We build classroom kits for a large school publisher, and our contract with it is reopened every year. For the next one we need a four-wheeled robot that pupils bolt together, with a powered arm that ends in a claw.

1. Volume is 20,000 robots a year. Use the same pieces and units more than once where you can, and catalogue sizes for bought parts, since we may change suppliers at each renewal.
2. It picks up a closed, full drinks can (0.37 kg, 66 mm across) standing on the floor, and raises the can's middle to at least 500 mm within 3 seconds. The claw opens at least 75 mm.
3. It drives at 0.4 m/s or more on hard classroom floors, turns on the spot, and clears the floor by 15 mm for cable covers.
4. It does not tip with the can at any arm height, standing or braking.
5. The arm stays up when the pupil lets go of the controls.
6. Pupils will jam the wheels, arm and claw. A ten-second stall must do no damage.
7. With the arm lowered it fits a box 375 mm wide, 500 mm long and 320 mm high. It weighs at most 3 kg with its battery.
8. It takes our existing accessories: 4.6 mm square holes on a 12.7 mm grid, 8-32 and 6-32 UNC screws, 1/8 inch square shafts.
9. It runs on the schools' 7.2 V pack (135 x 47 x 24 mm, 350 g), changed without tools, and takes their USB radio key (68 x 27 x 10.4 mm).
10. It has outlets for at least eight motors and sixteen sensors.
11. Pupils of twelve and up build it with hex keys and a spanner. No edge may cut them.
12. The maker presses sheet steel and moulds plastics. Its drum for rounding edges takes pieces up to 175 mm long.

# The design

**What the can asks for**

The can weighs 3.6 N. It stands on the floor, so the claw must arrive nearly level at about half a can's height, and later hold it above 500 mm. That makes a long arm on a short robot, and tipping is the hardest need in the brief.

I put the pivot 242 mm up, on two uprights behind the middle of the frame. The arm reaches 225 mm to a bend, and the claw is fixed there 45° up from it. With the arm 49° below level, the claw points 4° down and its grip is 69 mm above the floor. A straight arm would arrive pointing 49° down and could not take a standing can. A parallel-bar arm of the same length would keep the can upright, but with the arm 71° above level it stops below 470 mm. The bent arm has the grip at 538 mm when it is only 32° above level. The price is that the can turns over with the arm, by 81° at the top, which a closed can allows. A powered wrist would put some 87 g about 100 mm ahead of the front axle and move the balance forward by 3 mm, which I can't spare.

**Wheels, and how near it is to tipping**

Steered wheels need another motor and a linkage, so I drive both wheels on each side together and let them skid round. Three 60-tooth gears a side link the motor shaft to the two wheel shafts. At 24 diametral pitch, 24 teeth of summed count make one hole of centre distance, so 60 on 60 falls exactly on five holes, 63.5 mm. The wheelbase is 127 mm and the track 305 mm.

Turning on the spot with the can, at a friction of 0.8, takes 0.8 × 27 N × 63.5 / 305 × 50.8 mm = 0.23 N m a side. The motor gives 1.67 N m stalled at 4.8 A and draws 0.37 A running free, so this takes 0.37 + 0.23 / 1.67 × 4.43 = 1.0 A. Its fuse holds 0.9 A and trips at 1.8 A, which allows short turns. Two more gears a side would put the axles 254 mm apart and help the balance, but double that drag to 0.46 N m and take 1.6 A. Gears of 84 teeth would leave only 5 mm under them; the 60-tooth ones leave 18 mm.

At full reach the can hangs 254 mm ahead of the front axle. I hang the battery low on the rear axle's line. In mid-frame it would move the balance forward by 0.35 × 63.5 / 2.77 = 8 mm, and 8 mm is all the margin I estimate at the worst arm angle.

Each side has two rails 25.4 mm apart, with a bearing block on each for every wheel shaft. A square shaft has about 0.22 mm of play in its round bearing. In one 6.35 mm block that lets the wheel lean 2°; over the 24 mm across both blocks it is 0.5°. With nearly all the weight on the front wheels, the shaft sees 13.6 N × 28.7 mm / 3.9 mm³ = 100 MPa with a corner uppermost, under half of the 250 MPa or so that C45 bears in endless reversed bending.

**One gearmotor for four jobs**

A catalogue 130-frame can motor at 15,000 rpm drives four gear stages, 146 to 1, for about 100 rpm. On 101.6 mm wheels that is 0.53 m/s. The same unit drives both sides, the arm and the claw, so 80,000 a year pay for its tools: three glass-filled nylon mouldings, four metal injection moulded gears, three of them on hardened needle rollers, and a headed output shaft in sintered bronze bushings.

The can at 370 mm asks 3.63 × 0.37 = 1.34 N m of the arm. With the arm's own weight I estimate 2.3 N m. Reusing the 60-tooth gear with a 12-tooth pinion gives 5:1, and the motor would draw 0.37 + 2.3 / 5 / 1.67 × 4.43 = 1.6 A, close to the 1.8 A that trips its fuse. An 84-tooth gear gives 7:1 and 1.2 A, which the fuse allows for the few seconds of a lift. The 12 and 84 teeth also fall on the grid, at four holes. At its 2 A limit the arm has 1.67 × 7 × 2 / 4.8 = 4.9 N m. Two pinions and two gears, one each side of the arm, share the 110 N tooth load and keep the arm from twisting.

**The claw**

Simple pivoting jaws lean outwards round a can and tend to push it forward. I use two parallelograms: a toothed link and an idler link, both 50.8 mm long, carry each finger, so the pads stay parallel. The toothed links mesh, and a 12-tooth pinion drives one of them at 3:1. The pads open to 84 mm. On a can the links stand at about 39°, and at the 0.8 A holding current each pad presses 0.84 N m / (2 × 50.8 mm × cos 39°) = 10.6 N. Two pads then need a friction of only 0.17. The single pinion takes the motor's whole torque at each grip, so it is sintered steel; the toothed links are glass-filled nylon, and the drive and arm gears acetal. A double torsion spring between the idlers takes up backlash.

**Steel, plastic and bought parts**

The frame is 1.17 mm DC01 sheet, stamped, rounded at its edges and zinc plated, all on the 12.7 mm grid. Uprights and arm share one channel section. Each upright stands on two screws 12.7 mm apart, so a bent brace runs from near its top to the front angle. Wheels are ABS hubs with TPU tyres moulded over them, and the fingers get TPE pads the same way. Bearing blocks locate by nubs in the square holes, so pupils can't fix them between grid positions.

Screws, nuts, clips, needle rollers, can motors, fuses, sockets and ties are bought in standard sizes.

**Current and cables**

The controller has ten motor outlets and twenty for sensors, and lies across both cross angles. The drive motors plug straight in, behind 4 A bridges. The arm and claw have in-line drivers limited to 2 A, which fold back to 0.8 A in a stall. That is below the 0.9 A the fuse holds at room temperature, but in a motor case at 40 °C it holds some 15% less, about 0.77 A. So a fuse must be chosen that holds 0.8 A when warm. The drive leads climb the braces under ties. The claw's lead runs inside the arm and has a loop at the pivot for the 81° of lift.

**Building and service**

Gearmotors, controller, drivers and claw come assembled. Pupils build the rails with their bearings and motors, join them with the angles, and add shafts, gears and wheels. Then come the battery saddles, uprights, controller, arm, braces and leads. The pinion shaft goes in ready dressed, into a loose coupler at the motor end, before the right upright closes over it. The battery hangs in two hook-and-loop straps with a latching plug.

**Check against the brief**

- Shared pieces, catalogue parts: met; one gearmotor serves four places, one rail both sides.
- Can raised to 500 mm: met, 538 mm. An arm without a stop, held too long, would swing over behind, move the balance back by 2 × 2.3 / 27 = 0.17 m and tip the robot. So a 4 mm bar lies across both arm gears, held by two shaft collars, and its ends meet the rear flanges of the uprights with the arm 81° up. There the grip is 53° above the pivot's level and 242 + 370 × sin 53° = 538 mm high. The arm's 4.9 N m press each end with 4.9 / 0.0242 / 2 = 101 N and bend the bar with 101 × 18.2 / 6.3 = 290 MPa, a third of what tempered 42CrMo4 bears. A finger behind an upright can be nipped there, so the bar's ends need guards. At the lower end nothing stops the arm but the operator, so a second stop must be added.
- Lift in 3 s: met by calculation. The load is a fifth of stall torque, so about 69°/s and 1.2 s.
- Claw opening: met, 84 mm.
- Speed: met, 0.53 m/s unloaded; 0.4 m/s leaves a quarter of stall torque, 16 N at the wheels, for about 1 N of rolling drag.
- Turning on the spot: met by calculation, for short turns. Floor clearance: met, 18 mm under the gears.
- Tipping: to be tested standing, since the estimated masses leave only about 8 mm. Missed when braking. With the arm some 30° up from its lowest position, I estimate that 0.66 m/s² tips it forward. With the arm 120° up, the balance would be 127 − 8 − 2300 / 27 = 34 mm from the rear axle and some 200 mm high, so braking in reverse would tip it backward at 9.81 × 34 / 200 = 1.7 m/s². The arm's stop at 81° makes those 34 mm 119 − 85 × (1 − cos 53°) = 85 mm, and the 1.7 m/s² at least 9.81 × 85 / 200 = 4.2. The can should travel low, and the control program, which isn't in the model yet, must take 1.2 s between full speed and rest, 0.53 / 1.2 = 0.44 m/s², also when the radio link is lost. Otherwise the bridges short the motors and brake up to the tyres' grip, 0.8 × 9.81 = 7.8 m/s², which in reverse tips it despite the arm's stop. But when the supply is cut, gear friction alone brakes at 2 × 0.14 / 0.0508 / 2.77 = 2 m/s². So the front wheels must go 127 mm further forward, on two more gears a side and longer rails; the front angle stays where it is, to carry the controller and clear the lowered claw. How the rails pass that angle, and what ties them together ahead of it, has to be worked out. With some 0.3 kg more on the wheels, turning then takes 0.37 + 0.46 × 30 / 27 / 1.67 × 4.43 = 1.7 A, so the fuse in all four gearmotors must be chosen anew, and braking tested both ways.
- Arm stays up: missed. The holding current gives 1.67 × 7 × 0.8 / 4.8 = 1.95 N m against 2.3 at full reach; gear friction must supply the rest. There is no brake. A spring must carry the arm's own 2.3 − 1.34 = 0.96 N m and half the can's 1.34, which leaves 0.67 either way, loaded or empty; its pull over the whole swing has to be worked out. The current must then be off at rest, or it drives the empty arm up. The free-running current points to 0.37 / 4.43 × 1.67 × 7 = 0.98 N m of friction to hold the 0.67, and the test must confirm it.
- Ten-second stall: to be tested, with the new fuse, and with the arm run into its stop at full speed.
- Box: met, 337 wide, 437 long with the claw shut, 288 high.
- Mass: to be weighed. I estimate 2.4 kg as drawn, and some 0.3 kg more with the longer rails and the added gears, shafts and bearings.
- Accessories, battery and radio key: met. The 4.6 mm holes on 12.7 mm pass both screws, and 3.175 mm shafts fit the 3.3 mm square bores. Straps and plug free the 135 × 47 × 24 mm pack by hand, and the key has 0.4 mm to spare on each side.
- Outlets: met, ten and twenty. Each motor beyond the two direct outlets needs its own in-line driver.
- Tools: met; the pupils' screws have hex sockets, and all nuts are 11/32 inch. Plain cable ties would need cutters to trim them and to reroute a lead, so the ties are releasable, and pupils wind the tails on round the lead.
- Edges: open, since they need brushing. Claw plates and gussets go through the drum. Rails, angles, uprights, arm and braces are 190 to 254 mm long, too long for its 175 mm, so their blanks are brushed on both faces before they are bent and plated. That takes a brushing machine beside the drum, and the buyer must say whether the maker can add one.
- Maker's processes: met for sheet and mouldings. The other metal pieces and the boards need outside shops, still to be agreed with the buyer.

The longer rails, with their gears and fuse, the arm's spring, lower stop and guards, and the control program aren't in the model below, and I hold its release for them, for the open tests and for the buyer's answers.

design.py (build123d, millimetres) builds the pieces and their assembly, and ends with product, the parts list, where each made piece names the folder of its shop programs. Part 1 of 3:

FILE: design.py
"""A four-wheeled classroom robot of perforated steel, with a geared arm and a parallel claw."""

import functools
from math import acos, atan2, cos, degrees, pi, radians, sin, sqrt, tan

from build123d import *


# ---------------------------------------------------------------- perforated steel
PITCH = 12.7
HALF = PITCH / 2
SHEET = 1.17
BEND_R = 0.6
BEND_ZONE = BEND_R + SHEET  # from a flange's outer face to where the flat begins
BEND_K = 0.38
HOLE, HOLE_R = 4.6, 0.6  # square frame hole, clears an 8-32 UNC screw
MARK = 1.7  # half width of a cutting mark
MARK_EVERY = 5
CORNER, RAIL_CORNER, PLATE_CORNER, GUSSET_CORNER = 1.5, 0.8, 4, 2
RELIEF = 0.3
FLANGE = 13.7
FLANGE_ROW = SHEET + HALF  # a flange's holes, from the web's outer face
RAIL_HOLES, ANGLE_HOLES, UPRIGHT_HOLES, ARM_HOLES, BRACE_HOLES = 16, 20, 15, 20, 20
RAIL_END = RAIL_HOLES * HALF
ANGLE_LEG = SHEET + 2 * PITCH
BRACE_R, BRACE_K = 1.8, 0.43

# ---------------------------------------------------------------- fasteners and shaft parts
UNC_8, UNC_6, UNC_PITCH = 4.17, 3.51, 0.794  # 8-32 and 6-32 UNC
NUT_AF, NUT_H, NUT_WASHER = 8.73, 3.9, 9.4  # 11/32 inch nut with a captive toothed washer
LOCK_NUT_H = 5.9
HEX_AF = 6.35
SHAFT, SHAFT_R, SHAFT_L = 3.175, 0.5, 76.2  # 1/8 inch square shaft
SQUARE_BORE = 3.3
ROUND_BORE = 4.3
CLAW_SHAFT_L, POST_L = 41.3, 13.5
COUPLER_D, COUPLER_L = 7.2, 12.7
COLLAR_D, COLLAR_W, SET_SCREW_L = 11.1, 6.35, 3.175
SPACER_D, SPACER_L = 8, 4.8
SLEEVE_D, SLEEVE_RIB, SLEEVE_L = 7.8, 1.8, 22.9  # between a channel's flanges
PILOT, PILOT_H = HOLE - 0.1, 1  # a moulded piece's square pilot in a frame hole
BLOCK_W, BLOCK_H = 10.6, 6.35
NUB_BORE, NUB_GAP = 4.45, 2.6  # what is cut out of a bearing block's pilots
EDGE = 0.3  # chamfer of turned edges
PLAY = 0.1  # end play between neighbours on a shaft
DRAFT = 1
SHUT_OFF = 3.5  # lean of a window's edges, where a mould's halves shut on each other

# ---------------------------------------------------------------- gears and wheels
MODULE = 25.4 / 24  # 24 diametral pitch
FACE = 6.35
BACKLASH = 0.12  # taken off each moulded tooth
ROOT_R = 0.35  # at the roots of the teeth that a stalled motor loads
ARM_SHIFT = 0.3  # of the arm pinions' teeth, and taken off the arm gears'
DRIVE_TEETH, ARM_TEETH, PINION_TEETH, CLAW_TEETH = 60, 84, 12, 36
GEAR_WEB, GEAR_HUB_D, RECESS_DRAFT = 2, 7.8, 10
DRIVE_RECESS, ARM_RECESS, LINK_RECESS = 56.5, 81, 31  # inside the toothed rims
DRIVE_SLITS, SLIT_W, SLIT_CURVE = 6, 1.4, ((10.5, 28), (18.8, 55), (25, 84))  # radius and angle
POCKET_D, POCKET_RING, SCREW_HOLE = 8.9, 11.4, 4.4
DRIVE_HUB = (-0.5, 9.5)
DRIVE_GATE, GATE_POCKET = 2.8, (2.6, 0.6)  # the gate's radius on the hub's end; width and depth of its pocket
ARM_GEAR_SEAT = 3  # floor of the screw pockets, from the gear's inner face
ARM_GEAR_HUB = 5
PINION_HUB = (-3, FACE + 0.15)
WHEEL_R, TYRE_W, TREAD_W, TREAD_DEPTH, TREAD_RIB, TREAD_FIELDS = 50.8, 24, 21.6, 1.4, 1.1, 16
RIM_R, RIM_WALL, RIM_W, RIM_RIB = 41.5, 3.4, 22, 2.4
SPOKES, SPOKE_T, SPOKE_W = 6, 2.6, 20
SPOKE_CURVE, FORK_CURVE = ((6.2, 2.9), (14.9, 18), (2, 38.6)), ((14.2, 24), (15.8, 29.5), (19.8, 33.8))
WHEEL_CUP, WHEEL_BOSS, WHEEL_HUB_W = (17, 13), 8.2, 18.8

# ---------------------------------------------------------------- chassis and tower
AXLE_Z = WHEEL_R
AXLE_GAP = 5 * PITCH
DECK = AXLE_Z + PITCH + SHEET  # top of the cross angles
OUTER_RAIL, INNER_RAIL = 10 * PITCH, 8 * PITCH  # inner faces of the rails' webs
REAR_WALL = 3 * PITCH  # front face of the rear angle's upright flange
ARM_X = -HALF
TOWER_HALF = 3 * PITCH  # the uprights' screws, from the arm's middle
TOWER_FACE = TOWER_HALF - FLANGE_ROW
PIVOT_Y = REAR_WALL + SHEET + PITCH
PIVOT_Z = DECK + (UPRIGHT_HOLES - 1) * PITCH
PINION_Z = PIVOT_Z - MODULE * (ARM_TEETH + PINION_TEETH) / 2
ARM_DOWN, ARM_LIFT = 49, 81  # below level at rest, and from there up to the stop
STOP_BAR_D, STOP_BAR_L, STOP_COLLAR = 4, SHAFT_L, PITCH + FACE - 0.4  # across the arm gears; its collars sit on the rims of their screw pockets
ARM_TAIL = 2.5 * PITCH  # of the channel, behind the pivot
GUSSET_ANGLE, GUSSET_FIRST = 45, 9  # first hole, from the gusset's corner
ARM_REACH = ARM_HOLES * PITCH - HALF - ARM_TAIL + GUSSET_FIRST

# ---------------------------------------------------------------- claw (lengths run forward from the gussets' corner)
PLATE_HALF, PLATE_NECK = 2 * PITCH, 10.2
TAIL_START, TAIL_END, SHOULDER = 3.9, 41, 45
MOTOR_ROW = 62
GEAR_ROW, IDLER_ROW = MOTOR_ROW + 2 * PITCH, MOTOR_ROW + 4 * PITCH
PLATE_FRONT = IDLER_ROW + 10.5
POST_ROWS = (MOTOR_ROW + 10.5, IDLER_ROW - 3.3)
GEAR_PIN, IDLER_PIN = MODULE * CLAW_TEETH / 2, PITCH
PLATE_GAP = PITCH
PIN_D, PIN_HOLE, PIN_HEAD, PIN_HEAD_H, PIN_RIM = 4, 4.2, 7.4, 1.5, 0.5
PIN_GRIP = PLATE_GAP + 2 * SHEET + 0.3
CLIP_GROOVE, CLIP_T, PIN_TAIL = 3.2, 0.6, 1.4  # DIN 6799 size 3.2
LINK_L, LINK_W, LINK_H, LINK_RIM = 4 * PITCH, 9.6, 9.2, 1.2
LINK_HUB, LINK_HUB_D, LINK_RING = PLATE_GAP - 0.3, 8.4, 7.8
CLAW_ANGLE, CLAW_SHUT, CLAW_OPEN = 44, 9.6, 82  # links from straight ahead: at rest, pads touching, on the stops
STOP_D, STOP_AT = 13, 9.5  # the idler link's stop, from its finger pin
FINGER_H, FINGER_SLOT, SLOT_FRONT = 15, 9.6, -30.9
FINGER_BEAD, BEAD_W, BEAD_H = ((-20.8, -15), (-9.9, -19.7), (-5.5, 0.9)), 1.2, 0.6  # the raised edge along the finger's heel
FINGER_PIN = (IDLER_PIN - GEAR_PIN, GEAR_ROW - IDLER_ROW)  # the idler's pin, from the gear link's
FINGER_TIP, FINGER_FACE, PAD_FACE = -80, -24.8, -27.5
FINGER_HOLLOW = ((FINGER_FACE, -70), (-15.3, -46), (FINGER_FACE, -22))  # the curve that takes a can
FINGER_BACK, FINGER_HEEL = ((6.4, -1.1), (0.3, -35), (-3.5, -51), (-11.5, -68), (-19.5, FINGER_TIP)), -14
POCKET_MID, POCKET_GRID, POCKET_SIZE, PAD_RIB = -57.5, (11.7, 6.7, 4, 2), (10.8, 5.7), 1.5
PAD_LIP, PAD_LIP_T, PAD_WALL = 2.3, 1, 3.3  # the pad wraps round the finger's edges
PAYLOAD = 0.37  # kg: a full drinks can
SPRING_WIRE, SPRING_R, SPRING_PITCH, SPRING_TURNS, SPRING_LEG, SPRING_PRELOAD = 0.7, 3.25, 0.75, 5, 15, 12
SPRING_WRAP = 360 * SPRING_TURNS + 270 + CLAW_ANGLE
SPRING_LOW = GEAR_WEB / 2 + SPRING_WIRE / 2 + 0.1

# ---------------------------------------------------------------- gearmotor (z from the case's front face, x from the output toward the posts)
CASE_L, CASE_W, CASE_END, CASE_WALL, CASE_DRAFT = 50, 25.4, 11.2, 1.25, 0.6
NOSE_TOP, MIDDLE_TOP, COVER_TOP = 8, 32.5, 39.2
CASE_FLOOR, CASE_LIP = 1.25, 1.2
CASE_ROUND = 0.7  # in the corners of the case's rooms
CASE_MID = CASE_L / 2 - CASE_END
CASE_SCREWS = [(CASE_MID + i * (CASE_L / 2 - 2.5), j * (CASE_W / 2 - 2.5)) for i in (-1, 1) for j in (-1, 1)]
CASE_NOTCH, CASE_HOLE, CASE_PILOT = 2.2, 2.4, 1.75
MOTOR_POST, INSERT_D, INSERT_L = 14.5, 5.2, 6.5
CAN_D, CAN_FLATS, CAN_L, ROTOR_D = 20, 15, 25, 2  # standard can motor of frame 130
CAN_NOSE, CAN_TAIL = (6, 1.6), (10, 2)  # diameter and length of its bearing bosses
BULKHEAD = (CASE_FLOOR + CAN_L + 2 * PLAY, CASE_FLOOR + CAN_L + CAN_NOSE[1])
STAGES = [(0.4, 10, 44), (0.4, 12, 43), (0.5, 10, 34), (0.6, 11, 30)]  # module, pinion and wheel of each stage
STAGE_Z = [(28.3, 29.5), (30.1, 31.4), (35.4, 37.1), (32, 34.8)]  # each wheel's faces, 0.6 from those that it overlaps
STAGE_SHIFT, STAGE_BACKLASH = 0.3, 0.04
STAGE_GAP = [m * (pinion + wheel) / 2 for m, pinion, wheel in STAGES]
MAIN_PIN = (STAGE_GAP[3], 0)
SIDE_PIN = (MAIN_PIN[0] + sqrt(STAGE_GAP[1] ** 2 - 1.9**2), 1.9)
CAN_AT = (MAIN_PIN[0] + sqrt(STAGE_GAP[0] ** 2 - 3**2), -3)
MAIN_PIN_D, SIDE_PIN_D, GEAR_PIN_L = 2.5, 1.5, 11.8  # needle rollers DIN 5402
MOTOR_PINION_L, MOTOR_PINION_BORE, ROTOR_TOP = 1.6, ROTOR_D - 0.03, 29.6
PIN_PRESS = 0.01  # the pins' interference in the bulkhead, as a share of their diameter
PIN_SEAT, GEAR_PLAY = 0.05, 0.08  # their play in the cover and in the gears
SIDE_PIN_FLOOR = 0.3  # under the side pin; it keeps the pin up in its seat in the cover
GEAR_RECESS = (5.2, 0.6)  # in the middle gear, for the cover's boss
SEAT_FLOOR = COVER_TOP - 0.85  # of the bearing seats in the cover
SOCKET_MOUTH, SOCKET_FLOOR = -1, 6
OUTPUT_JOURNAL, OUTPUT_FLANGE, OUTPUT_SHANK, OUTPUT_SQUARE, OUTPUT_TIP = 6.4, 7.6, 5.4, 3.7, 3.5
OUTPUT_PLAY = 0.08  # of the output gear on the shaft's ground flats
FRONT_BUSH, TOP_BUSH = (9.6, 4.7, 0.09), (6.6, 3.45, 0.06)  # seat's diameter, length, interference
BUSH_LIP = -0.3
GROMMET_NECK, GROMMET_WALL, GROMMET_TAIL = (6, 3.2), 1.4, 6
VOLTS, STALL_AMPS, STALL, FREE_SPEED = 7.2, 4.8, 1.67, 600  # straight on the battery; N m, degrees a second
FUSE_AMPS, WHEEL_AMPS, DRIVER_AMPS = 0.9, 4, 2  # what a motor's fuse holds; the current limits of the wheels' and the in-line bridges

# ---------------------------------------------------------------- controller (from the middle of its underside), drivers, battery
BOX_L, BOX_W, BOX_WALL, BOX_R, BOX_DRAFT = 99, 88, 2, 5, 2
BOX_SEAM, BOX_TOP, RIDGE_TOP, KEY_BED = 5, 23.3, 35.3, 26.9
BOX_ROUND = BOX_WALL / 2  # in the lid's inside corners
RIDGE_W, RIDGE_STEP, RIDGE_FLAT = 36, 7, (-36, 30)
KEY_DISH = (-33, 22, 0.6)  # x, diameter and depth of the round recess in the key's bed
VENTS, VENT_PAIR, VENT_SIZE = (-32, -7, 7, 32), 3, (1.2, 3)  # pairs of slits at the foot of both long walls
BUTTON, END_SLOT = (-28.5, 10.6), (-20, 8.6)  # y and z of the pinhole and the slot in the connector end
BOX_FLANGE, FLANGE_PLAN = 3, (7 * PITCH - 1, 9 * PITCH, 3)
BOX_MOUNTS = [(i * 3 * PITCH, j * 4 * PITCH) for i in (-1, 1) for j in (-1, 1)]
BOX_AT = (-1.5 * PITCH, -2.5 * PITCH, DECK)
BOX_SCREWS = [(-42, -35), (-42, 35), (35, -23), (28, 35)]
BOX_SCREW_SEAT = 2.8
BOARD_L, BOARD_W, BOARD_T, BOARD_R, BOARD_HOLE = 93, 82, 1.6, 3, 3.2
BOARD_TOP = BOX_SEAM + BOARD_T
PIN_PITCH, SOCKET_H = 2.54, 8.5
PORTS = {"Sensor": (-8, -29.5, 20), "Motor": (3, 29.5, 10), "Serial": (-28, 29.5, 4)}  # x, y, columns of three contacts
LAMPS = [(26 + k * 6.5, -35) for k in range(3)]
END_PARTS = {"Battery socket": (20, 14, 10), "Power switch": (34.5, 9, 8), "Backup socket": (-3, 20, 9)}  # y, width, height
USB_Z, USB_W, USB_H, USB_L = 30.2, 12, 4.5, 12  # USB type A
KEY_L, KEY_W, KEY_H, KEY_GAP = 68, 27, 10.4, 0.4
KEY_MOUTH = RIDGE_STEP + BOX_WALL + 0.5
KEY_BACK, RISER_L = KEY_MOUTH + USB_L + 1, 11  # the socket's back, and the riser under it
END_PINS, LUG_HOLE = BOARD_L / 2 - 4.5, 1.8  # x of the end parts' legs; holes for the battery's legs and the key socket's lugs
BATTERY_LEGS = [(END_PINS, END_PARTS["Battery socket"][0] + i * 3) for i in (1, -1)]
KEY_LUGS = [(KEY_BACK + 2 - RISER_L, i * 5.7) for i in (1, -1)]
PLUG_H, PLUG_PIN, PLUG_PIN_L = 12, 0.8, 6
PLUG_KEY, COMB_RIB, COMB_H = (0.9, 1.3), 1.35, 6.2  # a plug's key, and the ribs in the wells that it passes
DRIVER_L, DRIVER_W, DRIVER_H, DRIVER_WALL = 33, 18.5, 10, 1.3
DRIVER_NOTCH, DRIVER_NOTCH_PITCH = (0.35, 3.4, 3), 7
DRIVER_BOARD, DRIVER_PEGS, DRIVER_HOLE, DRIVER_BOSS = (15, 25, 1), [(5, 8.5), (5, -8.5)], 1.5, 3.5
DRIVER_PAD_ROW, DRIVER_PADS = 10.8, {1: (-1.2, 1.2), -1: (-2.2, 0, 2.2)}  # where the leads are soldered at each end
BATTERY_L, BATTERY_W, BATTERY_H, BATTERY_R = 135, 47, 24, 11  # six sub-C cells
BATTERY_Y, BATTERY_Z = AXLE_GAP, 32  # low on the rear axle's line, to offset the claw's load
REAR_ROWS = (REAR_WALL - 3 * HALF, REAR_WALL - HALF)  # holes in the rear angle's level flange
STRAP_X, STRAP_W, STRAP_T = 2.5 * PITCH, 15, 1.2
SADDLE_W, SADDLE_H, SADDLE_WALL = 15.2, DECK - SHEET - STRAP_T - BATTERY_Z, 1.6  # from the battery's middle
SADDLE_FRONT, SADDLE_PILOT, SADDLE_SCREW = REAR_ROWS[0] - 5 - BATTERY_Y, REAR_ROWS[0] - BATTERY_Y, REAR_ROWS[1] - BATTERY_Y
SADDLE_SLOPE = ((REAR_WALL + SHEET - BATTERY_Y, SADDLE_H), (BATTERY_W / 2 - BATTERY_R, BATTERY_H / 2 + 2.5))
FERRITE_D, FERRITE_L = 12, 24
SEAM = 0.3  # where the shells of a bought part meet
TIE_W, TIE_T = 2.5, 0.8
TIE_L, WAIST_TIE_L = 102, 142  # stock ties for bundles of 22 and 32
WIRE = 1.4

LOW = (Align.CENTER, Align.CENTER, Align.MIN)


# ================================================================ features that many pieces share
def level(z, down=False):
    """A sketch plane at height z. One that looks down has y reversed."""
    return Plane((0, 0, z), x_dir=(1, 0, 0), z_dir=(0, 0, -1 if down else 1))


def boss(d, z0, z1, taper=0, mode=Mode.ADD):
    """A round boss or hole from z0, where it is d across, to z1; taper narrows it on the way."""
    far = d - 2 * abs(z1 - z0) * tan(radians(taper))
    with Locations((0, 0, (z0 + z1) / 2)):
        if taper:
            Cone(*((d / 2, far / 2) if z1 > z0 else (far / 2, d / 2)), abs(z1 - z0), mode=mode)
        else:
            Cylinder(d / 2, abs(z1 - z0), mode=mode)


def drafted(sketch, depth, angle=DRAFT, mode=Mode.ADD):
    """Extrudes a sketch with draft: it narrows away from its plane."""
    plane = Plane(sketch.faces()[0])
    with BuildPart() as prism:
        for face in sketch.faces():
            with BuildPart() as one:
                extrude(face, depth, dir=plane.z_dir)
                draft(one.faces().filter_by(lambda f: abs(f.normal_at().dot(plane.z_dir)) < 0.5), plane, angle)
    add(prism.part, mode=mode)


def square_bore(z0, z1, size=SQUARE_BORE):
    """The drive square of a shaft, with a lead-in at both ends."""
    with Locations((0, 0, (z0 + z1) / 2)):
        Box(size, size, z1 - z0, mode=Mode.SUBTRACT)
    for plane in (level(z0), level(z1, down=True)):
        with BuildSketch(plane) as mouth:
            Rectangle(size + 0.6, size + 0.6)
        extrude(mouth.sketch, 0.35, taper=45, mode=Mode.SUBTRACT)


def spur_outline(module, count, shift=0, backlash=BACKLASH, first=0, gap=0, root_r=0):
    """20 degree involute teeth, one of them at the angle first; none within gap degrees of +x. root_r rounds their roots."""
    pitch_r = module * count / 2
    base, root, tip = pitch_r * cos(radians(20)), pitch_r - (1.25 - shift) * module, pitch_r + (1 + shift) * module
    involute = lambda r: tan(acos(base / r)) - acos(base / r)
    half = lambda r: (module * (pi / 2 + 2 * shift * tan(radians(20))) - backlash) / (2 * pitch_r) + involute(pitch_r) - involute(max(r, base))
    flank = lambda r, side: (r * cos(half(r)), side * r * sin(half(r)))
    sunk = root - 0.1 * module
    knee = root + root_r if root_r else sunk  # where the flank begins
    start = max(base, knee)
    with BuildSketch() as tooth:
        with BuildLine():
            feet = []
            for side in (1, -1):
                ThreePointArc(flank(start, side), flank(start + 0.45 * (tip - start), side), flank(tip, side))
                if start > knee:
                    Line(flank(start, side), flank(knee, side))
                if root_r:
                    toe = Vector(flank(root, side)).rotate(Axis.Z, side * degrees(0.8 * root_r / root))
                    TangentArc(flank(knee, side), toe, tangent=Vector(flank(knee - 0.01, side)) - Vector(flank(knee, side)))
                feet.append(toe if root_r else flank(knee, side))
            Line(flank(tip, 1), flank(tip, -1))
            Line(*feet)
        make_face()
    angles = [first + k * 360 / count for k in range(count)]
    with BuildSketch() as outline:
        Circle(root)
        with Locations(*[Rot(0, 0, a) for a in angles if gap <= a % 360 <= 360 - gap]):
            add(tooth.sketch)
    return outline.sketch


def meshing(angle, teeth, toward, other_teeth):
    """How a gear is turned that meshes, in the direction toward, with one turned by angle."""
    return (toward + 180 + 180 / other_teeth - (angle - toward) * teeth / other_teeth) % (360 / other_teeth)


def hole_row(count, start=0):
    return [start + HALF + k * PITCH for k in range(count)]


def hole_field(count, middle, start=0):
    """Two rows of frame holes beside middle, and the staggered row between them."""
    return [(middle + side * HALF, y) for side in (-1, 1) for y in hole_row(count, start)] + [(middle, y) for y in hole_row(count - 1, start + HALF)]


def mark_row(count, start=0):
    return [start + k * PITCH for k in range(MARK_EVERY, count - 1, MARK_EVERY)]


def punch(plane, holes=(), marks=(), slots=(), reach=1.2 * SHEET):
    """Square holes, diamond cutting marks and two-hole slots through the wall that lies on plane."""
    with BuildSketch(plane) as punches:
        if holes:
            with Locations(*holes):
                RectangleRounded(HOLE, HOLE, HOLE_R)
        if marks:
            with Locations(*marks):
                RegularPolygon(MARK, 4)
        if slots:
            with Locations(*slots):
                RectangleRounded(HOLE, HOLE + PITCH, HOLE_R)
    extrude(punches.sketch.moved(Location(plane.z_dir * -reach)), 2 * reach, dir=plane.z_dir, mode=Mode.SUBTRACT)


def wall_plane(x):
    """A flange that stands at x: its sketch has the height as x and the length as y."""
    return Plane((x, 0, 0), x_dir=(0, 0, 1), z_dir=(-1, 0, 0))


def flange(place, length, height, corner=CORNER):
    """A flange bent up from a sheet on z = 0: its outer face is x = 0 of place, and it runs along y."""
    with BuildPart() as leg:
        with BuildSketch(Plane.XZ):
            with BuildLine():
                RadiusArc((-BEND_ZONE, 0), (0, BEND_ZONE), -BEND_ZONE)
                Polyline((0, BEND_ZONE), (0, height), (-SHEET, height), (-SHEET, BEND_ZONE))
                RadiusArc((-SHEET, BEND_ZONE), (-BEND_ZONE, SHEET), BEND_R)
                Line((-BEND_ZONE, SHEET), (-BEND_ZONE, 0))
            make_face()
        extrude(amount=length / 2, both=True)
        chamfer(leg.edges().filter_by(Axis.X).group_by(Axis.Z)[-1], corner)
    add(place * leg.part)


def bend_marks(x, rows):
    """Where the cutting marks cross the bend at x."""
    with Locations(*[(x - (BEND_ZONE / 2 if x > 0 else -BEND_ZONE / 2), y, BEND_ZONE / 2) for y in rows]):
        Box(BEND_ZONE, 2 * MARK, BEND_ZONE, mode=Mode.SUBTRACT)


# ================================================================ stamped steel
def channel(count):
    length, flat = count * PITCH, PITCH - BEND_ZONE
    with BuildPart() as part:
        with Locations((0, length / 2)):
            Box(2 * flat, length, SHEET, align=LOW)
        for side in (1, -1):
            flange(Pos(side * PITCH, length / 2) * Rot(0, 0, 90 - side * 90), length, FLANGE)
            bend_marks(side * PITCH, mark_row(count))
        for side in (1, -1):
            punch(wall_plane(side * PITCH), [(FLANGE_ROW, y) for y in hole_row(count)], [(z, y) for z in (BEND_ZONE, FLANGE) for y in mark_row(count)])
        punch(level(0), hole_field(count, 0), [(side * flat, y) for side in (1, -1) for y in mark_row(count)])
    return part.part


def make_upright():
    return channel(UPRIGHT_HOLES)


def make_arm_channel():
    return channel(ARM_HOLES)


def make_cross_angle():
    length, start = ANGLE_HOLES * PITCH, -ANGLE_HOLES * HALF
    rows = mark_row(ANGLE_HOLES, start)
    with BuildPart() as part:
        with BuildSketch() as leg:
            with Locations((BEND_ZONE, 0)):
                Rectangle(ANGLE_LEG - BEND_ZONE, length, align=(Align.MIN, Align.CENTER))
            chamfer(leg.vertices().group_by(Axis.X)[-1], CORNER)
        extrude(amount=SHEET)
        flange(Rot(0, 0, 180), length, ANGLE_LEG)
        bend_marks(0, rows)
        for plane in (level(0), wall_plane(0)):
            punch(plane, hole_field(ANGLE_HOLES, SHEET + PITCH, start), [(x, y) for x in (BEND_ZONE, ANGLE_LEG) for y in rows])
    return part.part


def make_rail():
    top, end = PITCH - BEND_ZONE, RAIL_END - BEND_ZONE
    row = hole_row(RAIL_HOLES, -RAIL_END)
    with BuildPart() as part:
        with BuildSketch():
            with Locations(((top - PITCH) / 2, 0)):
                Rectangle(top + PITCH, 2 * end)
            with Locations((top, end), (top, -end)):
                Rectangle(2 * RELIEF, 2 * RELIEF, mode=Mode.SUBTRACT)
        extrude(amount=SHEET)
        flange(Pos(PITCH, 0), 2 * (end - RELIEF), FLANGE, RAIL_CORNER)
        for side in (1, -1):  # end tabs
            flange(Pos((top - RELIEF - PITCH) / 2, side * RAIL_END) * Rot(0, 0, side * 90), top - RELIEF + PITCH, FLANGE, RAIL_CORNER)
            punch(Plane.XZ.offset(-side * RAIL_END), [(-HALF, FLANGE_ROW), (HALF, FLANGE_ROW)])
        punch(wall_plane(PITCH), [(FLANGE_ROW, y) for y in row[2:-2]], slots=[(FLANGE_ROW, side * (RAIL_END - PITCH)) for side in (1, -1)])
        punch(level(0), hole_field(RAIL_HOLES, 0, -RAIL_END))
    return part.part


BRACE_FOOT = 2 * PITCH + SHEET - BEND_ZONE  # straight up the front angle, before the first bend
BRACE_NOTCHES = [k * PITCH for k in range(BRACE_HOLES + 1) if k not in (2, 17)]  # none in the two bends


@functools.cache
def brace_bends():
    """Angle, bend allowance and slope length that bring the brace's last holes onto the upright's third and fourth."""
    middle, reach = BRACE_R + SHEET / 2, RAIL_END + REAR_WALL + 2 * SHEET
    shortfall = (BRACE_HOLES - 1) * PITCH - (PIVOT_Z - 3 * HALF - (AXLE_Z - HALF))
    low, high = radians(30), radians(70)
    for _ in range(40):
        a = (low + high) / 2
        allowance, slope = a * (BRACE_R + BRACE_K * SHEET), (reach - 2 * middle * (1 - cos(a))) / sin(a)
        low, high = (low, a) if slope * (1 - cos(a)) + 2 * (allowance - middle * sin(a)) > shortfall else (a, high)
    return degrees(a), allowance, slope


def along_brace(length):
    """The place on the brace's middle plane at that length of the flat strip."""
    angle, allowance, slope = brace_bends()
    place, middle = Pos(0, 0, SHEET / 2), BRACE_R + SHEET / 2
    for run, turn in ((BRACE_FOOT, 0), (allowance, 1), (slope, 0), (allowance, -1), (BRACE_HOLES * PITCH, 0)):
        step = max(0, min(run, length))
        place *= Pos(0, 0, turn * middle) * Rot(turn * angle * step / run, 0, 0) * Pos(0, 0, -turn * middle) if turn else Pos(0, step)
        length -= run
    return place


def make_brace():
    _, allowance, slope = brace_bends()
    first, second, length = BRACE_FOOT, BRACE_FOOT + allowance + slope, BRACE_HOLES * PITCH
    edge = lambda d, side: tuple((along_brace(d) * Pos(0, 0, side * SHEET / 2)).position)[1:]
    with BuildPart() as part:
        with BuildSketch(Plane.YZ):
            with BuildLine():
                for side in (1, -1):
                    for a, b in ((0, first), (first + allowance, second), (second + allowance, length)):
                        Line(edge(a, side), edge(b, side))
                    for a in (first, second):
                        ThreePointArc(edge(a, side), edge(a + allowance / 2, side), edge(a + allowance, side))
                for d in (0, length):
                    Line(edge(d, 1), edge(d, -1))
            make_face()
        extrude(amount=HALF, both=True)
        with BuildSketch(*[Plane(along_brace(d)) for d in hole_row(BRACE_HOLES)]):
            RectangleRounded(HOLE, HOLE, HOLE_R)
        extrude(amount=SHEET, both=True, mode=Mode.SUBTRACT)
        with BuildSketch(*[Plane(along_brace(d)) for d in BRACE_NOTCHES]):
            with Locations((HALF, 0), (-HALF, 0)):
                RegularPolygon(MARK, 4)
        extrude(amount=1.5 * SHEET, both=True, mode=Mode.SUBTRACT)
    return part.part


# The claw plate's outline on one side, its round holes (x, y, diameter) and its square ones
PLATE_SIDE = [(PITCH - BEND_ZONE, TAIL_START), (PITCH - BEND_ZONE, TAIL_END), (PLATE_NECK, TAIL_END), (PLATE_NECK, SHOULDER), (PLATE_HALF - 7, SHOULDER + 3),
              (PLATE_HALF, SHOULDER + 10), (PLATE_HALF, PLATE_FRONT - 12.5), (PLATE_HALF - 7.5, PLATE_FRONT)]
PLATE_ROUNDS = [*[(side * x, y, d) for side in (1, -1) for x, y, d in ((GEAR_PIN, GEAR_ROW, PIN_HOLE), (IDLER_PIN, IDLER_ROW, PIN_HOLE), (PITCH, GEAR_ROW - PITCH, PITCH), (PITCH, GEAR_ROW + PITCH, PITCH))],
                (0, GEAR_ROW, PITCH), *[(0, y, SCREW_HOLE) for y in POST_ROWS], (0, PLATE_FRONT - 4, 3.5)]
TAIL_ROW = hole_row(3, GUSSET_FIRST - HALF)
PLATE_SQUARES = [*hole_field(3, 0, GUSSET_FIRST - HALF), *[(x, MOTOR_ROW) for x in hole_row(4, -2 * PITCH)]]


def make_claw_plate():
    with BuildPart() as part:
        with BuildSketch() as plan:
            Polygon(*PLATE_SIDE, *[(-x, y) for x, y in reversed(PLATE_SIDE)], align=None)
            fillet(plan.vertices().filter_by(lambda v: v.Y > SHOULDER + 1), PLATE_CORNER)
            for x, y, d in PLATE_ROUNDS:
                with Locations((x, y)):
                    Circle(d / 2, mode=Mode.SUBTRACT)
        extrude(amount=SHEET)
        for side in (1, -1):
            flange(Pos(side * PITCH, (TAIL_START + TAIL_END) / 2) * Rot(0, 0, 90 - side * 90), TAIL_END - TAIL_START, FLANGE)
            punch(wall_plane(side * PITCH), [(FLANGE_ROW, y) for y in TAIL_ROW])
        punch(level(0), PLATE_SQUARES)
    return part.part


GUSSET_LEG, GUSSET_KNEE = GUSSET_FIRST + PITCH + HALF, HALF * tan(radians(GUSSET_ANGLE / 2))
GUSSET_OUTLINE = [(GUSSET_LEG, -HALF), (GUSSET_LEG, HALF), (GUSSET_KNEE, HALF),
                  *[tuple((Rot(0, 0, 180 - GUSSET_ANGLE) * Pos(GUSSET_LEG, y)).position)[:2] for y in (-HALF, HALF)], (-GUSSET_KNEE, -HALF)]


def make_gusset():
    with BuildPart() as part:
        with BuildSketch() as plan:
            Polygon(*GUSSET_OUTLINE, align=None)
            fillet(plan.vertices(), GUSSET_CORNER)
            for turn in (0, 180 - GUSSET_ANGLE):
                with Locations(*[Rot(0, 0, turn) * Pos(x, 0) for x in TAIL_ROW[:2]]):
                    RectangleRounded(HOLE, HOLE, HOLE_R, mode=Mode.SUBTRACT)
        extrude(amount=SHEET)
    return part.part


# ================================================================ shafts and what sits on them
def square_bar(length):
    with BuildPart() as part:
        with BuildSketch():
            RectangleRounded(SHAFT, SHAFT, SHAFT_R)
        extrude(amount=length)
    return part.part


def make_shaft():
    return square_bar(SHAFT_L)


def make_claw_shaft():
    return square_bar(CLAW_SHAFT_L)


def make_coupler_post():
    return square_bar(POST_L)


def make_stop_bar():
    """Lies across the arm gears. Its ends meet the uprights when the arm is up"""
    with BuildPart() as part:
        boss(STOP_BAR_D, 0, STOP_BAR_L)
        chamfer(part.edges().filter_by(GeomType.CIRCLE), EDGE)
        with Locations(*[(SHAFT / 2, 0, STOP_BAR_L / 2 + side * (STOP_COLLAR + COLLAR_W / 2)) for side in (1, -1)]):  # flats for the set screws
            Box(STOP_BAR_D, STOP_BAR_D, 5, align=(Align.MIN, Align.CENTER, Align.CENTER), mode=Mode.SUBTRACT)
    return part.part


def make_coupler():
    with BuildPart() as part:
        boss(COUPLER_D, 0, COUPLER_L)
        with BuildSketch():
            RectangleRounded(SQUARE_BORE, SQUARE_BORE, SHAFT_R)
        extrude(amount=COUPLER_L, mode=Mode.SUBTRACT)
    return part.part


def make_collar():
    with BuildPart() as part:
        boss(COLLAR_D, 0, COLLAR_W)
        boss(ROUND_BORE, 0, COLLAR_W, mode=Mode.SUBTRACT)
        chamfer(part.edges().filter_by(GeomType.CIRCLE), EDGE)
        with Locations(Pos(0, 0, COLLAR_W / 2) * Rot(0, 90, 0)):
            boss(UNC_8, 0, COLLAR_D, mode=Mode.SUBTRACT)  # 8-32 UNC
    return part.part


def standoff(length):
    with BuildPart() as part:
        with BuildSketch():
            RegularPolygon(HEX_AF / 2, 6, major_radius=False)
            Circle(UNC_8 / 2, mode=Mode.SUBTRACT)  # 8-32 UNC
        extrude(amount=length)
        chamfer(part.edges().filter_by(GeomType.CIRCLE), EDGE)
    return part.part


def make_arm_standoff():
    return standoff(2 * PITCH)


def make_claw_standoff():
    return standoff(PLATE_GAP)


def make_spacer():
    with BuildPart() as part:
        boss(SPACER_D, 0, SPACER_L, DRAFT)
        boss(ROUND_BORE + 0.1, 0, SPACER_L, DRAFT / 2, Mode.SUBTRACT)
    return part.part


def make_sleeve():
    """Lets two gusset screws clamp both flanges without drawing them in. Its pilot sits in the web's hole between them"""
    reach = HALF - PLAY
    with BuildPart() as part:
        with BuildSketch():
            Rectangle(PITCH, SLEEVE_RIB)
            with GridLocations(PITCH, 0, 2, 1):
                Circle(SLEEVE_D / 2)
        extrude(amount=SLEEVE_L / 2, taper=0.6)
        with BuildSketch():  # stands between the claw's plates
            Rectangle(SLEEVE_RIB, 2 * reach)
            with Locations((0, reach - SLEEVE_RIB / 2)):
                Rectangle(PILOT, SLEEVE_RIB)
        extrude(amount=HALF, taper=0.6)
        with GridLocations(PITCH, 0, 2, 1):
            boss(HOLE, SLEEVE_L / 2, 0, 0.6, Mode.SUBTRACT)
        mirror(about=Plane.XY)
        with BuildSketch(Plane.ZX.offset(reach - PLAY)):
            RectangleRounded(PILOT, PILOT, HOLE_R)
        extrude(amount=PILOT_H + 2 * PLAY)
    return part.part


def make_bearing_block():
    with BuildPart() as part:
        with BuildSketch():
            with GridLocations(PITCH, 0, 3, 1):
                RegularPolygon(BLOCK_W / 2, 8, major_radius=False, rotation=22.5)
        extrude(amount=BLOCK_H, taper=DRAFT)
        with BuildSketch():
            Rectangle(2 * PITCH, 3.2)
        extrude(amount=BLOCK_H - 0.8, taper=DRAFT)
        with BuildSketch():
            Rectangle(2 * PITCH, BLOCK_W - 2)
        extrude(amount=2)
        with GridLocations(PITCH, 0, 3, 1):
            boss(ROUND_BORE, 0, BLOCK_H, mode=Mode.SUBTRACT)
        boss(ROUND_BORE + 0.6, 0, 0.35, 45, Mode.SUBTRACT)
        with BuildSketch(level(0, down=True)):  # nubs that seat in the corners of two frame holes
            with GridLocations(2 * PITCH, 0, 2, 1):
                RectangleRounded(PILOT, PILOT, HOLE_R)
                Circle(NUB_BORE / 2, mode=Mode.SUBTRACT)
                Rectangle(HOLE, NUB_GAP, mode=Mode.SUBTRACT)
                Rectangle(NUB_GAP, HOLE, mode=Mode.SUBTRACT)
        extrude(amount=PILOT_H)
    return part.part


# ================================================================ gears and wheels
def make_drive_gear():
    recess = (FACE - GEAR_WEB) / 2
    polar = lambda r, a: (r * cos(radians(a)), r * sin(radians(a)))
    with BuildPart() as part:
        extrude(spur_outline(MODULE, DRIVE_TEETH), FACE)
        boss(DRIVE_RECESS, 0, recess, RECESS_DRAFT, Mode.SUBTRACT)
        boss(DRIVE_RECESS, FACE, FACE - recess, RECESS_DRAFT, Mode.SUBTRACT)
        for end in DRIVE_HUB:
            boss(GEAR_HUB_D, FACE / 2, end, DRAFT)
        with BuildSketch() as slit:
            with BuildLine() as curve:
                ThreePointArc(*[polar(*point) for point in SLIT_CURVE])
            SlotArc(curve.edge(), SLIT_W)
        with BuildSketch() as openings:
            with PolarLocations(0, DRIVE_SLITS):
                add(slit.sketch)
            with Locations((PITCH, 0), (-PITCH, 0)):
                Circle(ROUND_BORE / 2)
        extrude(openings.sketch, FACE, mode=Mode.SUBTRACT)
        square_bore(*DRIVE_HUB)
        with BuildSketch(level(DRIVE_HUB[1], down=True)):  # the gate's scar lies below the face that the collar or spacer meets
            Rectangle(GEAR_HUB_D, GATE_POCKET[0], align=(Align.MIN, Align.CENTER))
        extrude(amount=GATE_POCKET[1], taper=RECESS_DRAFT, mode=Mode.SUBTRACT)
    return part.part


def make_arm_gear():
    grid = [(i * PITCH, j * PITCH) for i in range(-2, 3) for j in range(-2, 3) if 0 < abs(i) + abs(j) < 4]
    web = ARM_GEAR_SEAT - GEAR_WEB
    with BuildPart() as part:
        extrude(spur_outline(MODULE, ARM_TEETH, -ARM_SHIFT, root_r=ROOT_R), FACE)
        boss(ARM_RECESS, 0, web, RECESS_DRAFT, Mode.SUBTRACT)
        boss(ARM_RECESS, FACE, ARM_GEAR_SEAT, RECESS_DRAFT, Mode.SUBTRACT)
        with Locations(*grid):
            boss(GEAR_HUB_D, web, 0, RECESS_DRAFT)
            boss(POCKET_RING, ARM_GEAR_SEAT, FACE - 0.4, DRAFT)
            boss(POCKET_D, FACE, ARM_GEAR_SEAT, DRAFT, Mode.SUBTRACT)
            boss(SCREW_HOLE, 0, FACE, mode=Mode.SUBTRACT)
        boss(7.4, web, -FACE, DRAFT)
        boss(GEAR_HUB_D, ARM_GEAR_SEAT, ARM_GEAR_HUB, DRAFT)
        square_bore(-FACE, ARM_GEAR_HUB)
    return part.part


def make_arm_pinion():
    with BuildPart() as part:
        extrude(spur_outline(MODULE, PINION_TEETH, ARM_SHIFT, root_r=ROOT_R), FACE)
        for end in PINION_HUB:
            boss(7, FACE / 2, end, DRAFT)
        square_bore(*PINION_HUB)
    return part.part


def make_claw_pinion():
    """Of steel, since one mesh takes the motor's whole torque at each grip"""
    with BuildPart() as part:
        with BuildSketch():
            add(spur_outline(MODULE, PINION_TEETH, root_r=ROOT_R))
            RectangleRounded(SQUARE_BORE, SQUARE_BORE, SHAFT_R, mode=Mode.SUBTRACT)
        extrude(amount=LINK_HUB)
    return part.part


def rim_section(inside=True):
    """The wheel's rim with the rib that keys the tyre; without inside it is filled to the axis."""
    lean = RIM_W / 2 * tan(radians(DRAFT))
    bore = RIM_R - RIM_WALL if inside else 0
    half = [(RIM_R + RIM_RIB, 0), (RIM_R + RIM_RIB - 0.1, 1.1), (RIM_R + lean, 1.3), (RIM_R, RIM_W / 2), (bore, RIM_W / 2)]
    with BuildSketch(Plane.XZ) as section:
        Polygon(*half, *([(bore - lean, 0)] if inside else []), *[(r, -z) for r, z in reversed(half[1:])], align=None)
    return section.sketch


def make_wheel_hub():
    with BuildSketch() as spoke:
        with BuildLine() as curve:
            ThreePointArc(*SPOKE_CURVE)
        SlotArc(curve.edge(), SPOKE_T)
    with BuildSketch() as fork:
        with BuildLine() as curve:
            ThreePointArc(*FORK_CURVE)
        SlotArc(curve.edge(), SPOKE_T - 0.4)
    with BuildPart() as blade:
        extrude(spoke.sketch, SPOKE_W / 2, taper=DRAFT)
        extrude(fork.sketch, SPOKE_W / 4, taper=DRAFT)
        mirror(about=Plane.XY)
    with BuildPart() as part:
        with PolarLocations(0, SPOKES):
            add(blade.part)
        revolve(rim_section(), Axis.Z)
        for side in (1, -1):
            boss(WHEEL_CUP[0], 0, side * (SPOKE_W / 2 + 0.5), DRAFT)
        for side in (1, -1):
            boss(WHEEL_CUP[1], side * RIM_W / 2, side * 1.2, DRAFT, Mode.SUBTRACT)
            boss(WHEEL_BOSS, 0, side * WHEEL_HUB_W / 2, DRAFT)
        square_bore(-WHEEL_HUB_W / 2, WHEEL_HUB_W / 2)
    return part.part


def make_tyre():
    base = WHEEL_R - TREAD_DEPTH
    run, across, rib = WHEEL_R * tan(pi / TREAD_FIELDS) - TREAD_RIB / 2, TREAD_W / 2 - TREAD_RIB, TREAD_RIB / 2
    side_plane = Plane((WHEEL_R, 0, 0), x_dir=(0, 1, 0), z_dir=(-1, 0, 0))
    with BuildSketch(side_plane) as ladder:  # a field with a middle rib
        with Locations((0, (across + rib) / 2), (0, -(across + rib) / 2)):
            Rectangle(2 * run, across - rib)
    with BuildSketch(side_plane) as chevron:  # a field with a V
        Polygon((run, across - 1.2), (2.6 - run, 0), (run, 1.2 - across), align=None)
        Polygon((run - 0.6, across), (-run, across), (-run, 0.3), align=None)
        Polygon((run - 0.6, -across), (-run, -0.3), (-run, -across), align=None)
    with BuildPart() as fields:
        extrude(ladder.sketch, 2.6, taper=13)
        extrude(chevron.sketch.rotate(Axis.Z, 360 / TREAD_FIELDS), 2.6, taper=13)
        boss(2 * base, -TYRE_W, TYRE_W, mode=Mode.SUBTRACT)
    with BuildPart() as part:
        half = [(WHEEL_R, TREAD_W / 2), (base - 2.5, TYRE_W / 2), (RIM_R + 1, TYRE_W / 2), (RIM_R, RIM_W / 2), (RIM_R - 1, RIM_W / 2 - 1)]
        with BuildSketch(Plane.XZ):
            Polygon(*half, *[(r, -z) for r, z in reversed(half)], align=None)
        revolve(axis=Axis.Z)
        revolve(rim_section(inside=False), Axis.Z, mode=Mode.SUBTRACT)
        with PolarLocations(0, TREAD_FIELDS // 2, 180 / TREAD_FIELDS):
            add(fields.part, mode=Mode.SUBTRACT)
    return part.part


# ================================================================ claw
def link_bar(rings, start, stop=False):
    """The ribbed bar of a link along +x, pocketed on both faces from start, with ringed holes at the frame's pitch."""
    with BuildPart() as bar:
        with BuildSketch():
            with Locations((LINK_L / 2, 0)):
                SlotCenterToCenter(LINK_L, LINK_W)
            if stop:  # meets the front of the finger's slot when the claw is wide open
                with Locations((LINK_L - STOP_AT, 0)):
                    Circle(STOP_D / 2)
        extrude(amount=LINK_H / 2, taper=DRAFT)
        with BuildSketch(level(LINK_H / 2, down=True)):
            with Locations(((start + LINK_L) / 2, 0)):
                Rectangle(LINK_L - start, LINK_W - 2 * LINK_RIM)
            with Locations(*[(k * PITCH, 0) for k in rings], (LINK_L, 0)):
                Circle(LINK_RING / 2, mode=Mode.SUBTRACT)
        extrude(amount=(LINK_H - GEAR_WEB) / 2, taper=DRAFT, mode=Mode.SUBTRACT)
        mirror(about=Plane.XY)
    return bar.part


def link_holes(rings):
    with Locations((0, 0), (LINK_L, 0), *[(k * PITCH, 0) for k in rings]):
        boss(PIN_HOLE, -LINK_HUB, LINK_HUB, mode=Mode.SUBTRACT)


def make_gear_link():
    rings = (1, 2, 3)
    with BuildPart() as part:
        # The teeth stand a quarter pitch off the bar, so that two like links mesh
        extrude(spur_outline(MODULE, CLAW_TEETH, first=90 / CLAW_TEETH, gap=40, root_r=ROOT_R), FACE / 2, both=True)
        for side in (1, -1):
            boss(LINK_RECESS, side * FACE / 2, side * GEAR_WEB / 2, RECESS_DRAFT, Mode.SUBTRACT)
        with BuildSketch():
            with Locations((LINK_L / 2, 0)):
                Rectangle(LINK_L, LINK_W - LINK_RIM)
        extrude(amount=LINK_H, both=True, mode=Mode.SUBTRACT)
        add(link_bar(rings, 5))
        for side in (1, -1):
            boss(LINK_HUB_D, 0, side * LINK_HUB / 2, DRAFT)
        link_holes(rings)
    return part.part


def make_idler_link():
    rings = (2, 3)
    with BuildPart() as part:
        add(link_bar(rings, 5, stop=True))
        with Locations((0, 0, GEAR_WEB / 2)):  # room for the spring's coil
            Box(12, 2 * LINK_W, LINK_H, align=LOW, mode=Mode.SUBTRACT)
        boss(LINK_HUB_D, 0, -LINK_HUB / 2, DRAFT)
        link_holes(rings)
    return part.part


def finger_face(depth, z=0):
    """All that lies before the finger's gripping face, and depth behind it."""
    with BuildSketch(level(z)) as band:
        with BuildLine():
            curve = ThreePointArc(*[(x + depth, y) for x, y in FINGER_HOLLOW])
            Polyline(curve @ 1, (FINGER_FACE + depth, 0), (PAD_FACE, 0), (PAD_FACE, FINGER_TIP - 5), (FINGER_FACE + depth, FINGER_TIP - 5), curve @ 0)
        make_face()
    return band.sketch


def finger_blank():
    with BuildPart() as part:
        with BuildSketch():
            with BuildLine():
                Polyline(*FINGER_BACK, (FINGER_FACE, FINGER_TIP), FINGER_HOLLOW[0])
                ThreePointArc(*FINGER_HOLLOW)
                Polyline(FINGER_HOLLOW[2], (FINGER_FACE, FINGER_HEEL), (-21, FINGER_HEEL), (-10.5, -18.5), (-6.3, 1.5))
                ThreePointArc((-6.3, 1.5), (0, 6.5), FINGER_BACK[0])
            make_face()
        extrude(amount=FINGER_H / 2, dir=(0, 0, 1), taper=DRAFT)
        with BuildSketch(level(FINGER_H / 2)):
            with BuildLine():
                offset(Polyline(*FINGER_BEAD), BEAD_W / 2)
            make_face()
        extrude(amount=BEAD_H, dir=(0, 0, 1))
        extrude(finger_face(PAD_LIP, FINGER_H / 2 - PAD_LIP_T), PAD_LIP_T, dir=(0, 0, 1), mode=Mode.SUBTRACT)
        mirror(about=Plane.XY)
    return part.part

def finger_slot():
    """The room for both links, open toward the claw's middle and to the rear."""
    with BuildPart() as room:
        with BuildSketch(Plane.YZ.offset(-45)):
            with Locations((SLOT_FRONT, 0)):
                Rectangle(47, FINGER_SLOT + 2 * 52 * tan(radians(0.6)), align=(Align.MIN, Align.CENTER))
        extrude(amount=53, taper=0.6)
        with BuildSketch():  # the outer wall stays
            Polygon((4.5, -3.5), (-1.6, -34), (10, -34), (10, -3.2), align=None)
        extrude(amount=FINGER_H, both=True, mode=Mode.SUBTRACT)
    return room.part


def finger_pockets():
    """Two rows of four pockets in the outer face, down to a wall behind the pad."""
    with BuildPart() as room:
        with BuildSketch(Plane((4, POCKET_MID, 0), x_dir=(0, 1, 0), z_dir=(-1, 0, 0))):
            with GridLocations(*POCKET_GRID):
                Rectangle(*POCKET_SIZE)
        extrude(amount=27, taper=0.6)
        extrude(finger_face(PAD_WALL), FINGER_H, both=True, mode=Mode.SUBTRACT)
    return room.part


def make_finger():
    with BuildPart() as part:
        add(finger_blank())
        add(finger_slot(), mode=Mode.SUBTRACT)
        add(finger_pockets(), mode=Mode.SUBTRACT)
        with Locations((0, 0), FINGER_PIN):
            boss(PIN_HOLE, -FINGER_H, FINGER_H, mode=Mode.SUBTRACT)
    return part.part


def make_finger_pad():
    ribs = lambda start, count: [(PAD_FACE + 0.9 * (k % 2), start + k * PAD_RIB) for k in range(2 * count - 1)]
    tip, heel = ribs(FINGER_TIP + PAD_RIB, 4), ribs(FINGER_HOLLOW[2][1], 3)
    with BuildPart() as part:
        with BuildSketch():
            with BuildLine():
                Polyline((FINGER_FACE + PAD_WALL, FINGER_TIP + 0.3), (PAD_FACE + 0.9, FINGER_TIP + 0.3), *tip)
                ThreePointArc(tip[-1], (FINGER_HOLLOW[1][0] + PAD_FACE - FINGER_FACE, FINGER_HOLLOW[1][1]), heel[0])
                Polyline(*heel, (PAD_FACE + 0.9, FINGER_HEEL - 0.3), (FINGER_FACE + PAD_WALL, FINGER_HEEL - 0.3), (-11, -30), (-11, -58), (FINGER_FACE + PAD_WALL, FINGER_TIP + 0.3))
            make_face()
        extrude(amount=FINGER_H / 2, dir=(0, 0, 1), taper=DRAFT)
        mirror(about=Plane.XY)
        add(finger_blank(), mode=Mode.SUBTRACT)
        add(finger_slot(), mode=Mode.SUBTRACT)
    return part.part


def make_claw_pin():
    groove, end = -PIN_GRIP - CLIP_T - 0.05, -PIN_GRIP - CLIP_T - PIN_TAIL
    with BuildPart() as part:
        with BuildSketch(Plane.XZ):
            with BuildLine():
                Polyline((0, PIN_HEAD_H), (0, end), (PIN_D / 2 - 0.3, end), (PIN_D / 2, end + 0.4), (PIN_D / 2, groove), (CLIP_GROOVE / 2, groove),
                         (CLIP_GROOVE / 2, -PIN_GRIP), (PIN_D / 2, -PIN_GRIP), (PIN_D / 2, 0), (PIN_HEAD / 2, 0), (PIN_HEAD / 2, PIN_RIM))
                TangentArc((0, PIN_HEAD_H), (PIN_HEAD / 2, PIN_RIM), tangent=(1, 0))
            make_face()
        revolve(axis=Axis.Z)
    return part.part


SPRING_TOP = SPRING_LOW + SPRING_PITCH * SPRING_WRAP / 360
SPRING_TIP = (Pos(IDLER_PIN, 0, SPRING_LOW) * Rot(0, 0, SPRING_WRAP) * Pos(SPRING_LEG, -SPRING_R)).position


def make_claw_spring():
    # The bridge between the two coils, and the legs in the idler links
    with BuildLine() as half:
        Helix(SPRING_PITCH, SPRING_TOP - SPRING_LOW, SPRING_R, lefthand=True)
    coil = Pos(IDLER_PIN, 0, SPRING_TOP) * Rot(180, 0, 90) * half.edge()
    with BuildPart() as part:
        with BuildSketch(Plane(coil @ 0, z_dir=coil % 0)):
            Circle(SPRING_WIRE / 2)
        sweep(path=coil, is_frenet=True)
        for start, end in ((coil @ 0, Vector(0, -SPRING_R, SPRING_TOP)), (coil @ 1, SPRING_TIP)):
            way = (end - start).normalized()
            with Locations(Plane(start - way * 0.1, z_dir=way)):
                boss(SPRING_WIRE + 0.04, 0, (end - start).length + 0.1)
        mirror(about=Plane.YZ)
    return part.part


# ================================================================ gearmotor
def case_plan(plane, inset=0, posts=0):
    """The case's outline on plane, drawn in by inset; with posts, the room between the corner posts of that radius."""
    with BuildSketch(plane) as plan:
        with Locations((CASE_MID, 0)):
            RectangleRounded(CASE_L - 2 * inset, CASE_W - 2 * inset, 1.2)
        if posts:
            with Locations(*[(x + (1 if x > 0 else -1), y + (1 if y > 0 else -1)) for x, y in CASE_SCREWS]):
                RectangleRounded(2 * posts + 2, 2 * posts + 2, posts, mode=Mode.SUBTRACT)
    return plan.sketch


def case_room(plane, inset, posts, depth):
    """Hollows a part of the case from plane, and rounds the room's corners."""
    with BuildSketch() as plan:
        add(case_plan(Plane.XY, inset, posts))
        fillet(plan.vertices().filter_by(lambda v: abs(v.Y) > CASE_W / 2 - inset - 0.01 or abs(v.X - CASE_MID) > CASE_L / 2 - inset - 0.01),
               CASE_ROUND + PLAY + depth * tan(radians(CASE_DRAFT)))
    with BuildPart() as room:
        drafted(plan.sketch, depth, CASE_DRAFT)
        fillet(room.edges().group_by(Axis.Z)[-1], CASE_ROUND)
    add(plane * room.part, mode=Mode.SUBTRACT)


def screw_notches(plane):
    with BuildSketch(plane) as notches:
        with Locations(*[(x + (1 if x > 0 else -1), y + (1 if y > 0 else -1)) for x, y in CASE_SCREWS]):
            RectangleRounded(6.7, 6.7, 2.3)
    drafted(notches.sketch, CASE_NOTCH, mode=Mode.SUBTRACT)


def can_plan(plane, grow=0):
    with BuildSketch(plane) as plan:
        with Locations(CAN_AT):
            Circle(CAN_D / 2 + grow)
            Rectangle(2 * CAN_D, CAN_FLATS + 2 * grow, mode=Mode.INTERSECT)
    return plan.sketch


NOSE_INSET = (MIDDLE_TOP - NOSE_TOP) * tan(radians(CASE_DRAFT))
NOSE_BOSS, NOSE_BOSS_D = -1.1, 12.6
CAN_POCKET = CASE_FLOOR - CAN_TAIL[1] - 2 * PLAY


def make_motor_nose():
    inner = NOSE_INSET + CASE_WALL - 0.1
    with BuildPart() as part:
        drafted(case_plan(level(NOSE_TOP, down=True), NOSE_INSET), NOSE_TOP, CASE_DRAFT)
        case_room(level(NOSE_TOP, down=True), inner, 3.4, NOSE_TOP - CASE_FLOOR)
        screw_notches(level(0))
        with BuildSketch(level(CASE_FLOOR)):  # cradle for the can's flats
            with Locations((CAN_AT[0], CAN_AT[1] + CAN_FLATS / 2 + 0.65), (CAN_AT[0], CAN_AT[1] - CAN_FLATS / 2 - 0.65)):
                Rectangle(10, 1.2)
        extrude(amount=3)
        for rise, reach in ((NOSE_TOP - CASE_FLOOR, 0.5), (NOSE_TOP - CASE_FLOOR + 1.2, -0.25)):  # lugs that centre the middle case
            with BuildSketch(level(CASE_FLOOR)):
                for side in (1, -1):
                    with Locations((8, side * (CASE_W / 2 - inner - (2 - reach) / 2))):
                        Rectangle(1.2 + reach / 5, 2 + reach)
            extrude(amount=rise, taper=CASE_DRAFT)
        boss(NOSE_BOSS_D, 0, NOSE_BOSS, 10)
        boss(NOSE_BOSS_D, CASE_FLOOR, BUSH_LIP + FRONT_BUSH[1], DRAFT)
        boss(FRONT_BUSH[0], BUSH_LIP, NOSE_TOP, mode=Mode.SUBTRACT)
        boss(OUTPUT_JOURNAL + 1, NOSE_BOSS, BUSH_LIP, mode=Mode.SUBTRACT)
        with BuildSketch(level(0, down=True)):
            with Locations((1.5 * PITCH, 0)):
                Rectangle(HALF, 1.6)
        extrude(amount=MOTOR_POST - 3, taper=CASE_DRAFT)
        with Locations(CAN_AT):  # a blister over the pocket for the can's rear boss
            boss(CAN_TAIL[0] + 3.4, 0, CAN_POCKET - CASE_FLOOR, 10)
        with Locations((PITCH, 0), (2 * PITCH, 0)):
            boss(8.6, 0, -MOTOR_POST, DRAFT)
            boss(4.6, CASE_FLOOR, INSERT_L - MOTOR_POST, DRAFT, Mode.SUBTRACT)
            boss(INSERT_D, -MOTOR_POST, INSERT_L - MOTOR_POST, mode=Mode.SUBTRACT)
        with Locations(CAN_AT):
            boss(CAN_TAIL[0] + 0.3, CASE_FLOOR, CAN_POCKET, DRAFT, Mode.SUBTRACT)
        with Locations(*CASE_SCREWS):
            boss(CASE_HOLE, 0, NOSE_TOP, mode=Mode.SUBTRACT)
    return part.part


LEAD_WINDOW = (CAN_AT[0] + CAN_D / 2 + 2.4, 3.6, 7)  # x, length and width of the way through the bulkhead


def make_motor_middle():
    # The bulkhead, the pins' seats and the way for the lead
    with BuildPart() as part:
        drafted(case_plan(level(MIDDLE_TOP, down=True)), MIDDLE_TOP - NOSE_TOP, CASE_DRAFT)
        case_room(level(MIDDLE_TOP, down=True), CASE_WALL, 2.2, MIDDLE_TOP - BULKHEAD[1])
        case_room(level(NOSE_TOP), NOSE_INSET + CASE_WALL - 0.1, 2.1, BULKHEAD[0] - NOSE_TOP)
        for at, d, stage, floor in ((MAIN_PIN, MAIN_PIN_D, 0, 0), (SIDE_PIN, SIDE_PIN_D, 1, SIDE_PIN_FLOOR)):  # thrust bosses, with the pins pressed in
            top = STAGE_Z[stage][0] - PLAY
            with Locations(at):
                boss(d + 2, BULKHEAD[1], top)
                boss(d * (1 - PIN_PRESS), BULKHEAD[0] + floor, top, mode=Mode.SUBTRACT)
                boss(d + 0.3, top, top - 0.3, 30, Mode.SUBTRACT)
        for at, d in (((0, 0), OUTPUT_SHANK + 0.3), (CAN_AT, CAN_NOSE[0] + PIN_SEAT)):
            with Locations(at):
                boss(d, *BULKHEAD, mode=Mode.SUBTRACT)
        with BuildSketch(level(BULKHEAD[0], down=True)):  # the main pin stops on this lug
            with Locations((CAN_AT[0] - CAN_D / 2 - 1.4, 0)):
                Rectangle(2.4, 3.6)
        extrude(amount=1, taper=DRAFT)
        with Locations((LEAD_WINDOW[0], 0, BULKHEAD[0] - CASE_ROUND)):
            Box(*LEAD_WINDOW[1:], BULKHEAD[1] - BULKHEAD[0] + 2 * CASE_ROUND, align=LOW, mode=Mode.SUBTRACT)
        with Locations(*CASE_SCREWS):
            boss(CASE_PILOT, NOSE_TOP, NOSE_TOP + 9.5, 0.5, Mode.SUBTRACT)
            boss(CASE_PILOT, MIDDLE_TOP, MIDDLE_TOP - 9.5, 0.5, Mode.SUBTRACT)
    return part.part
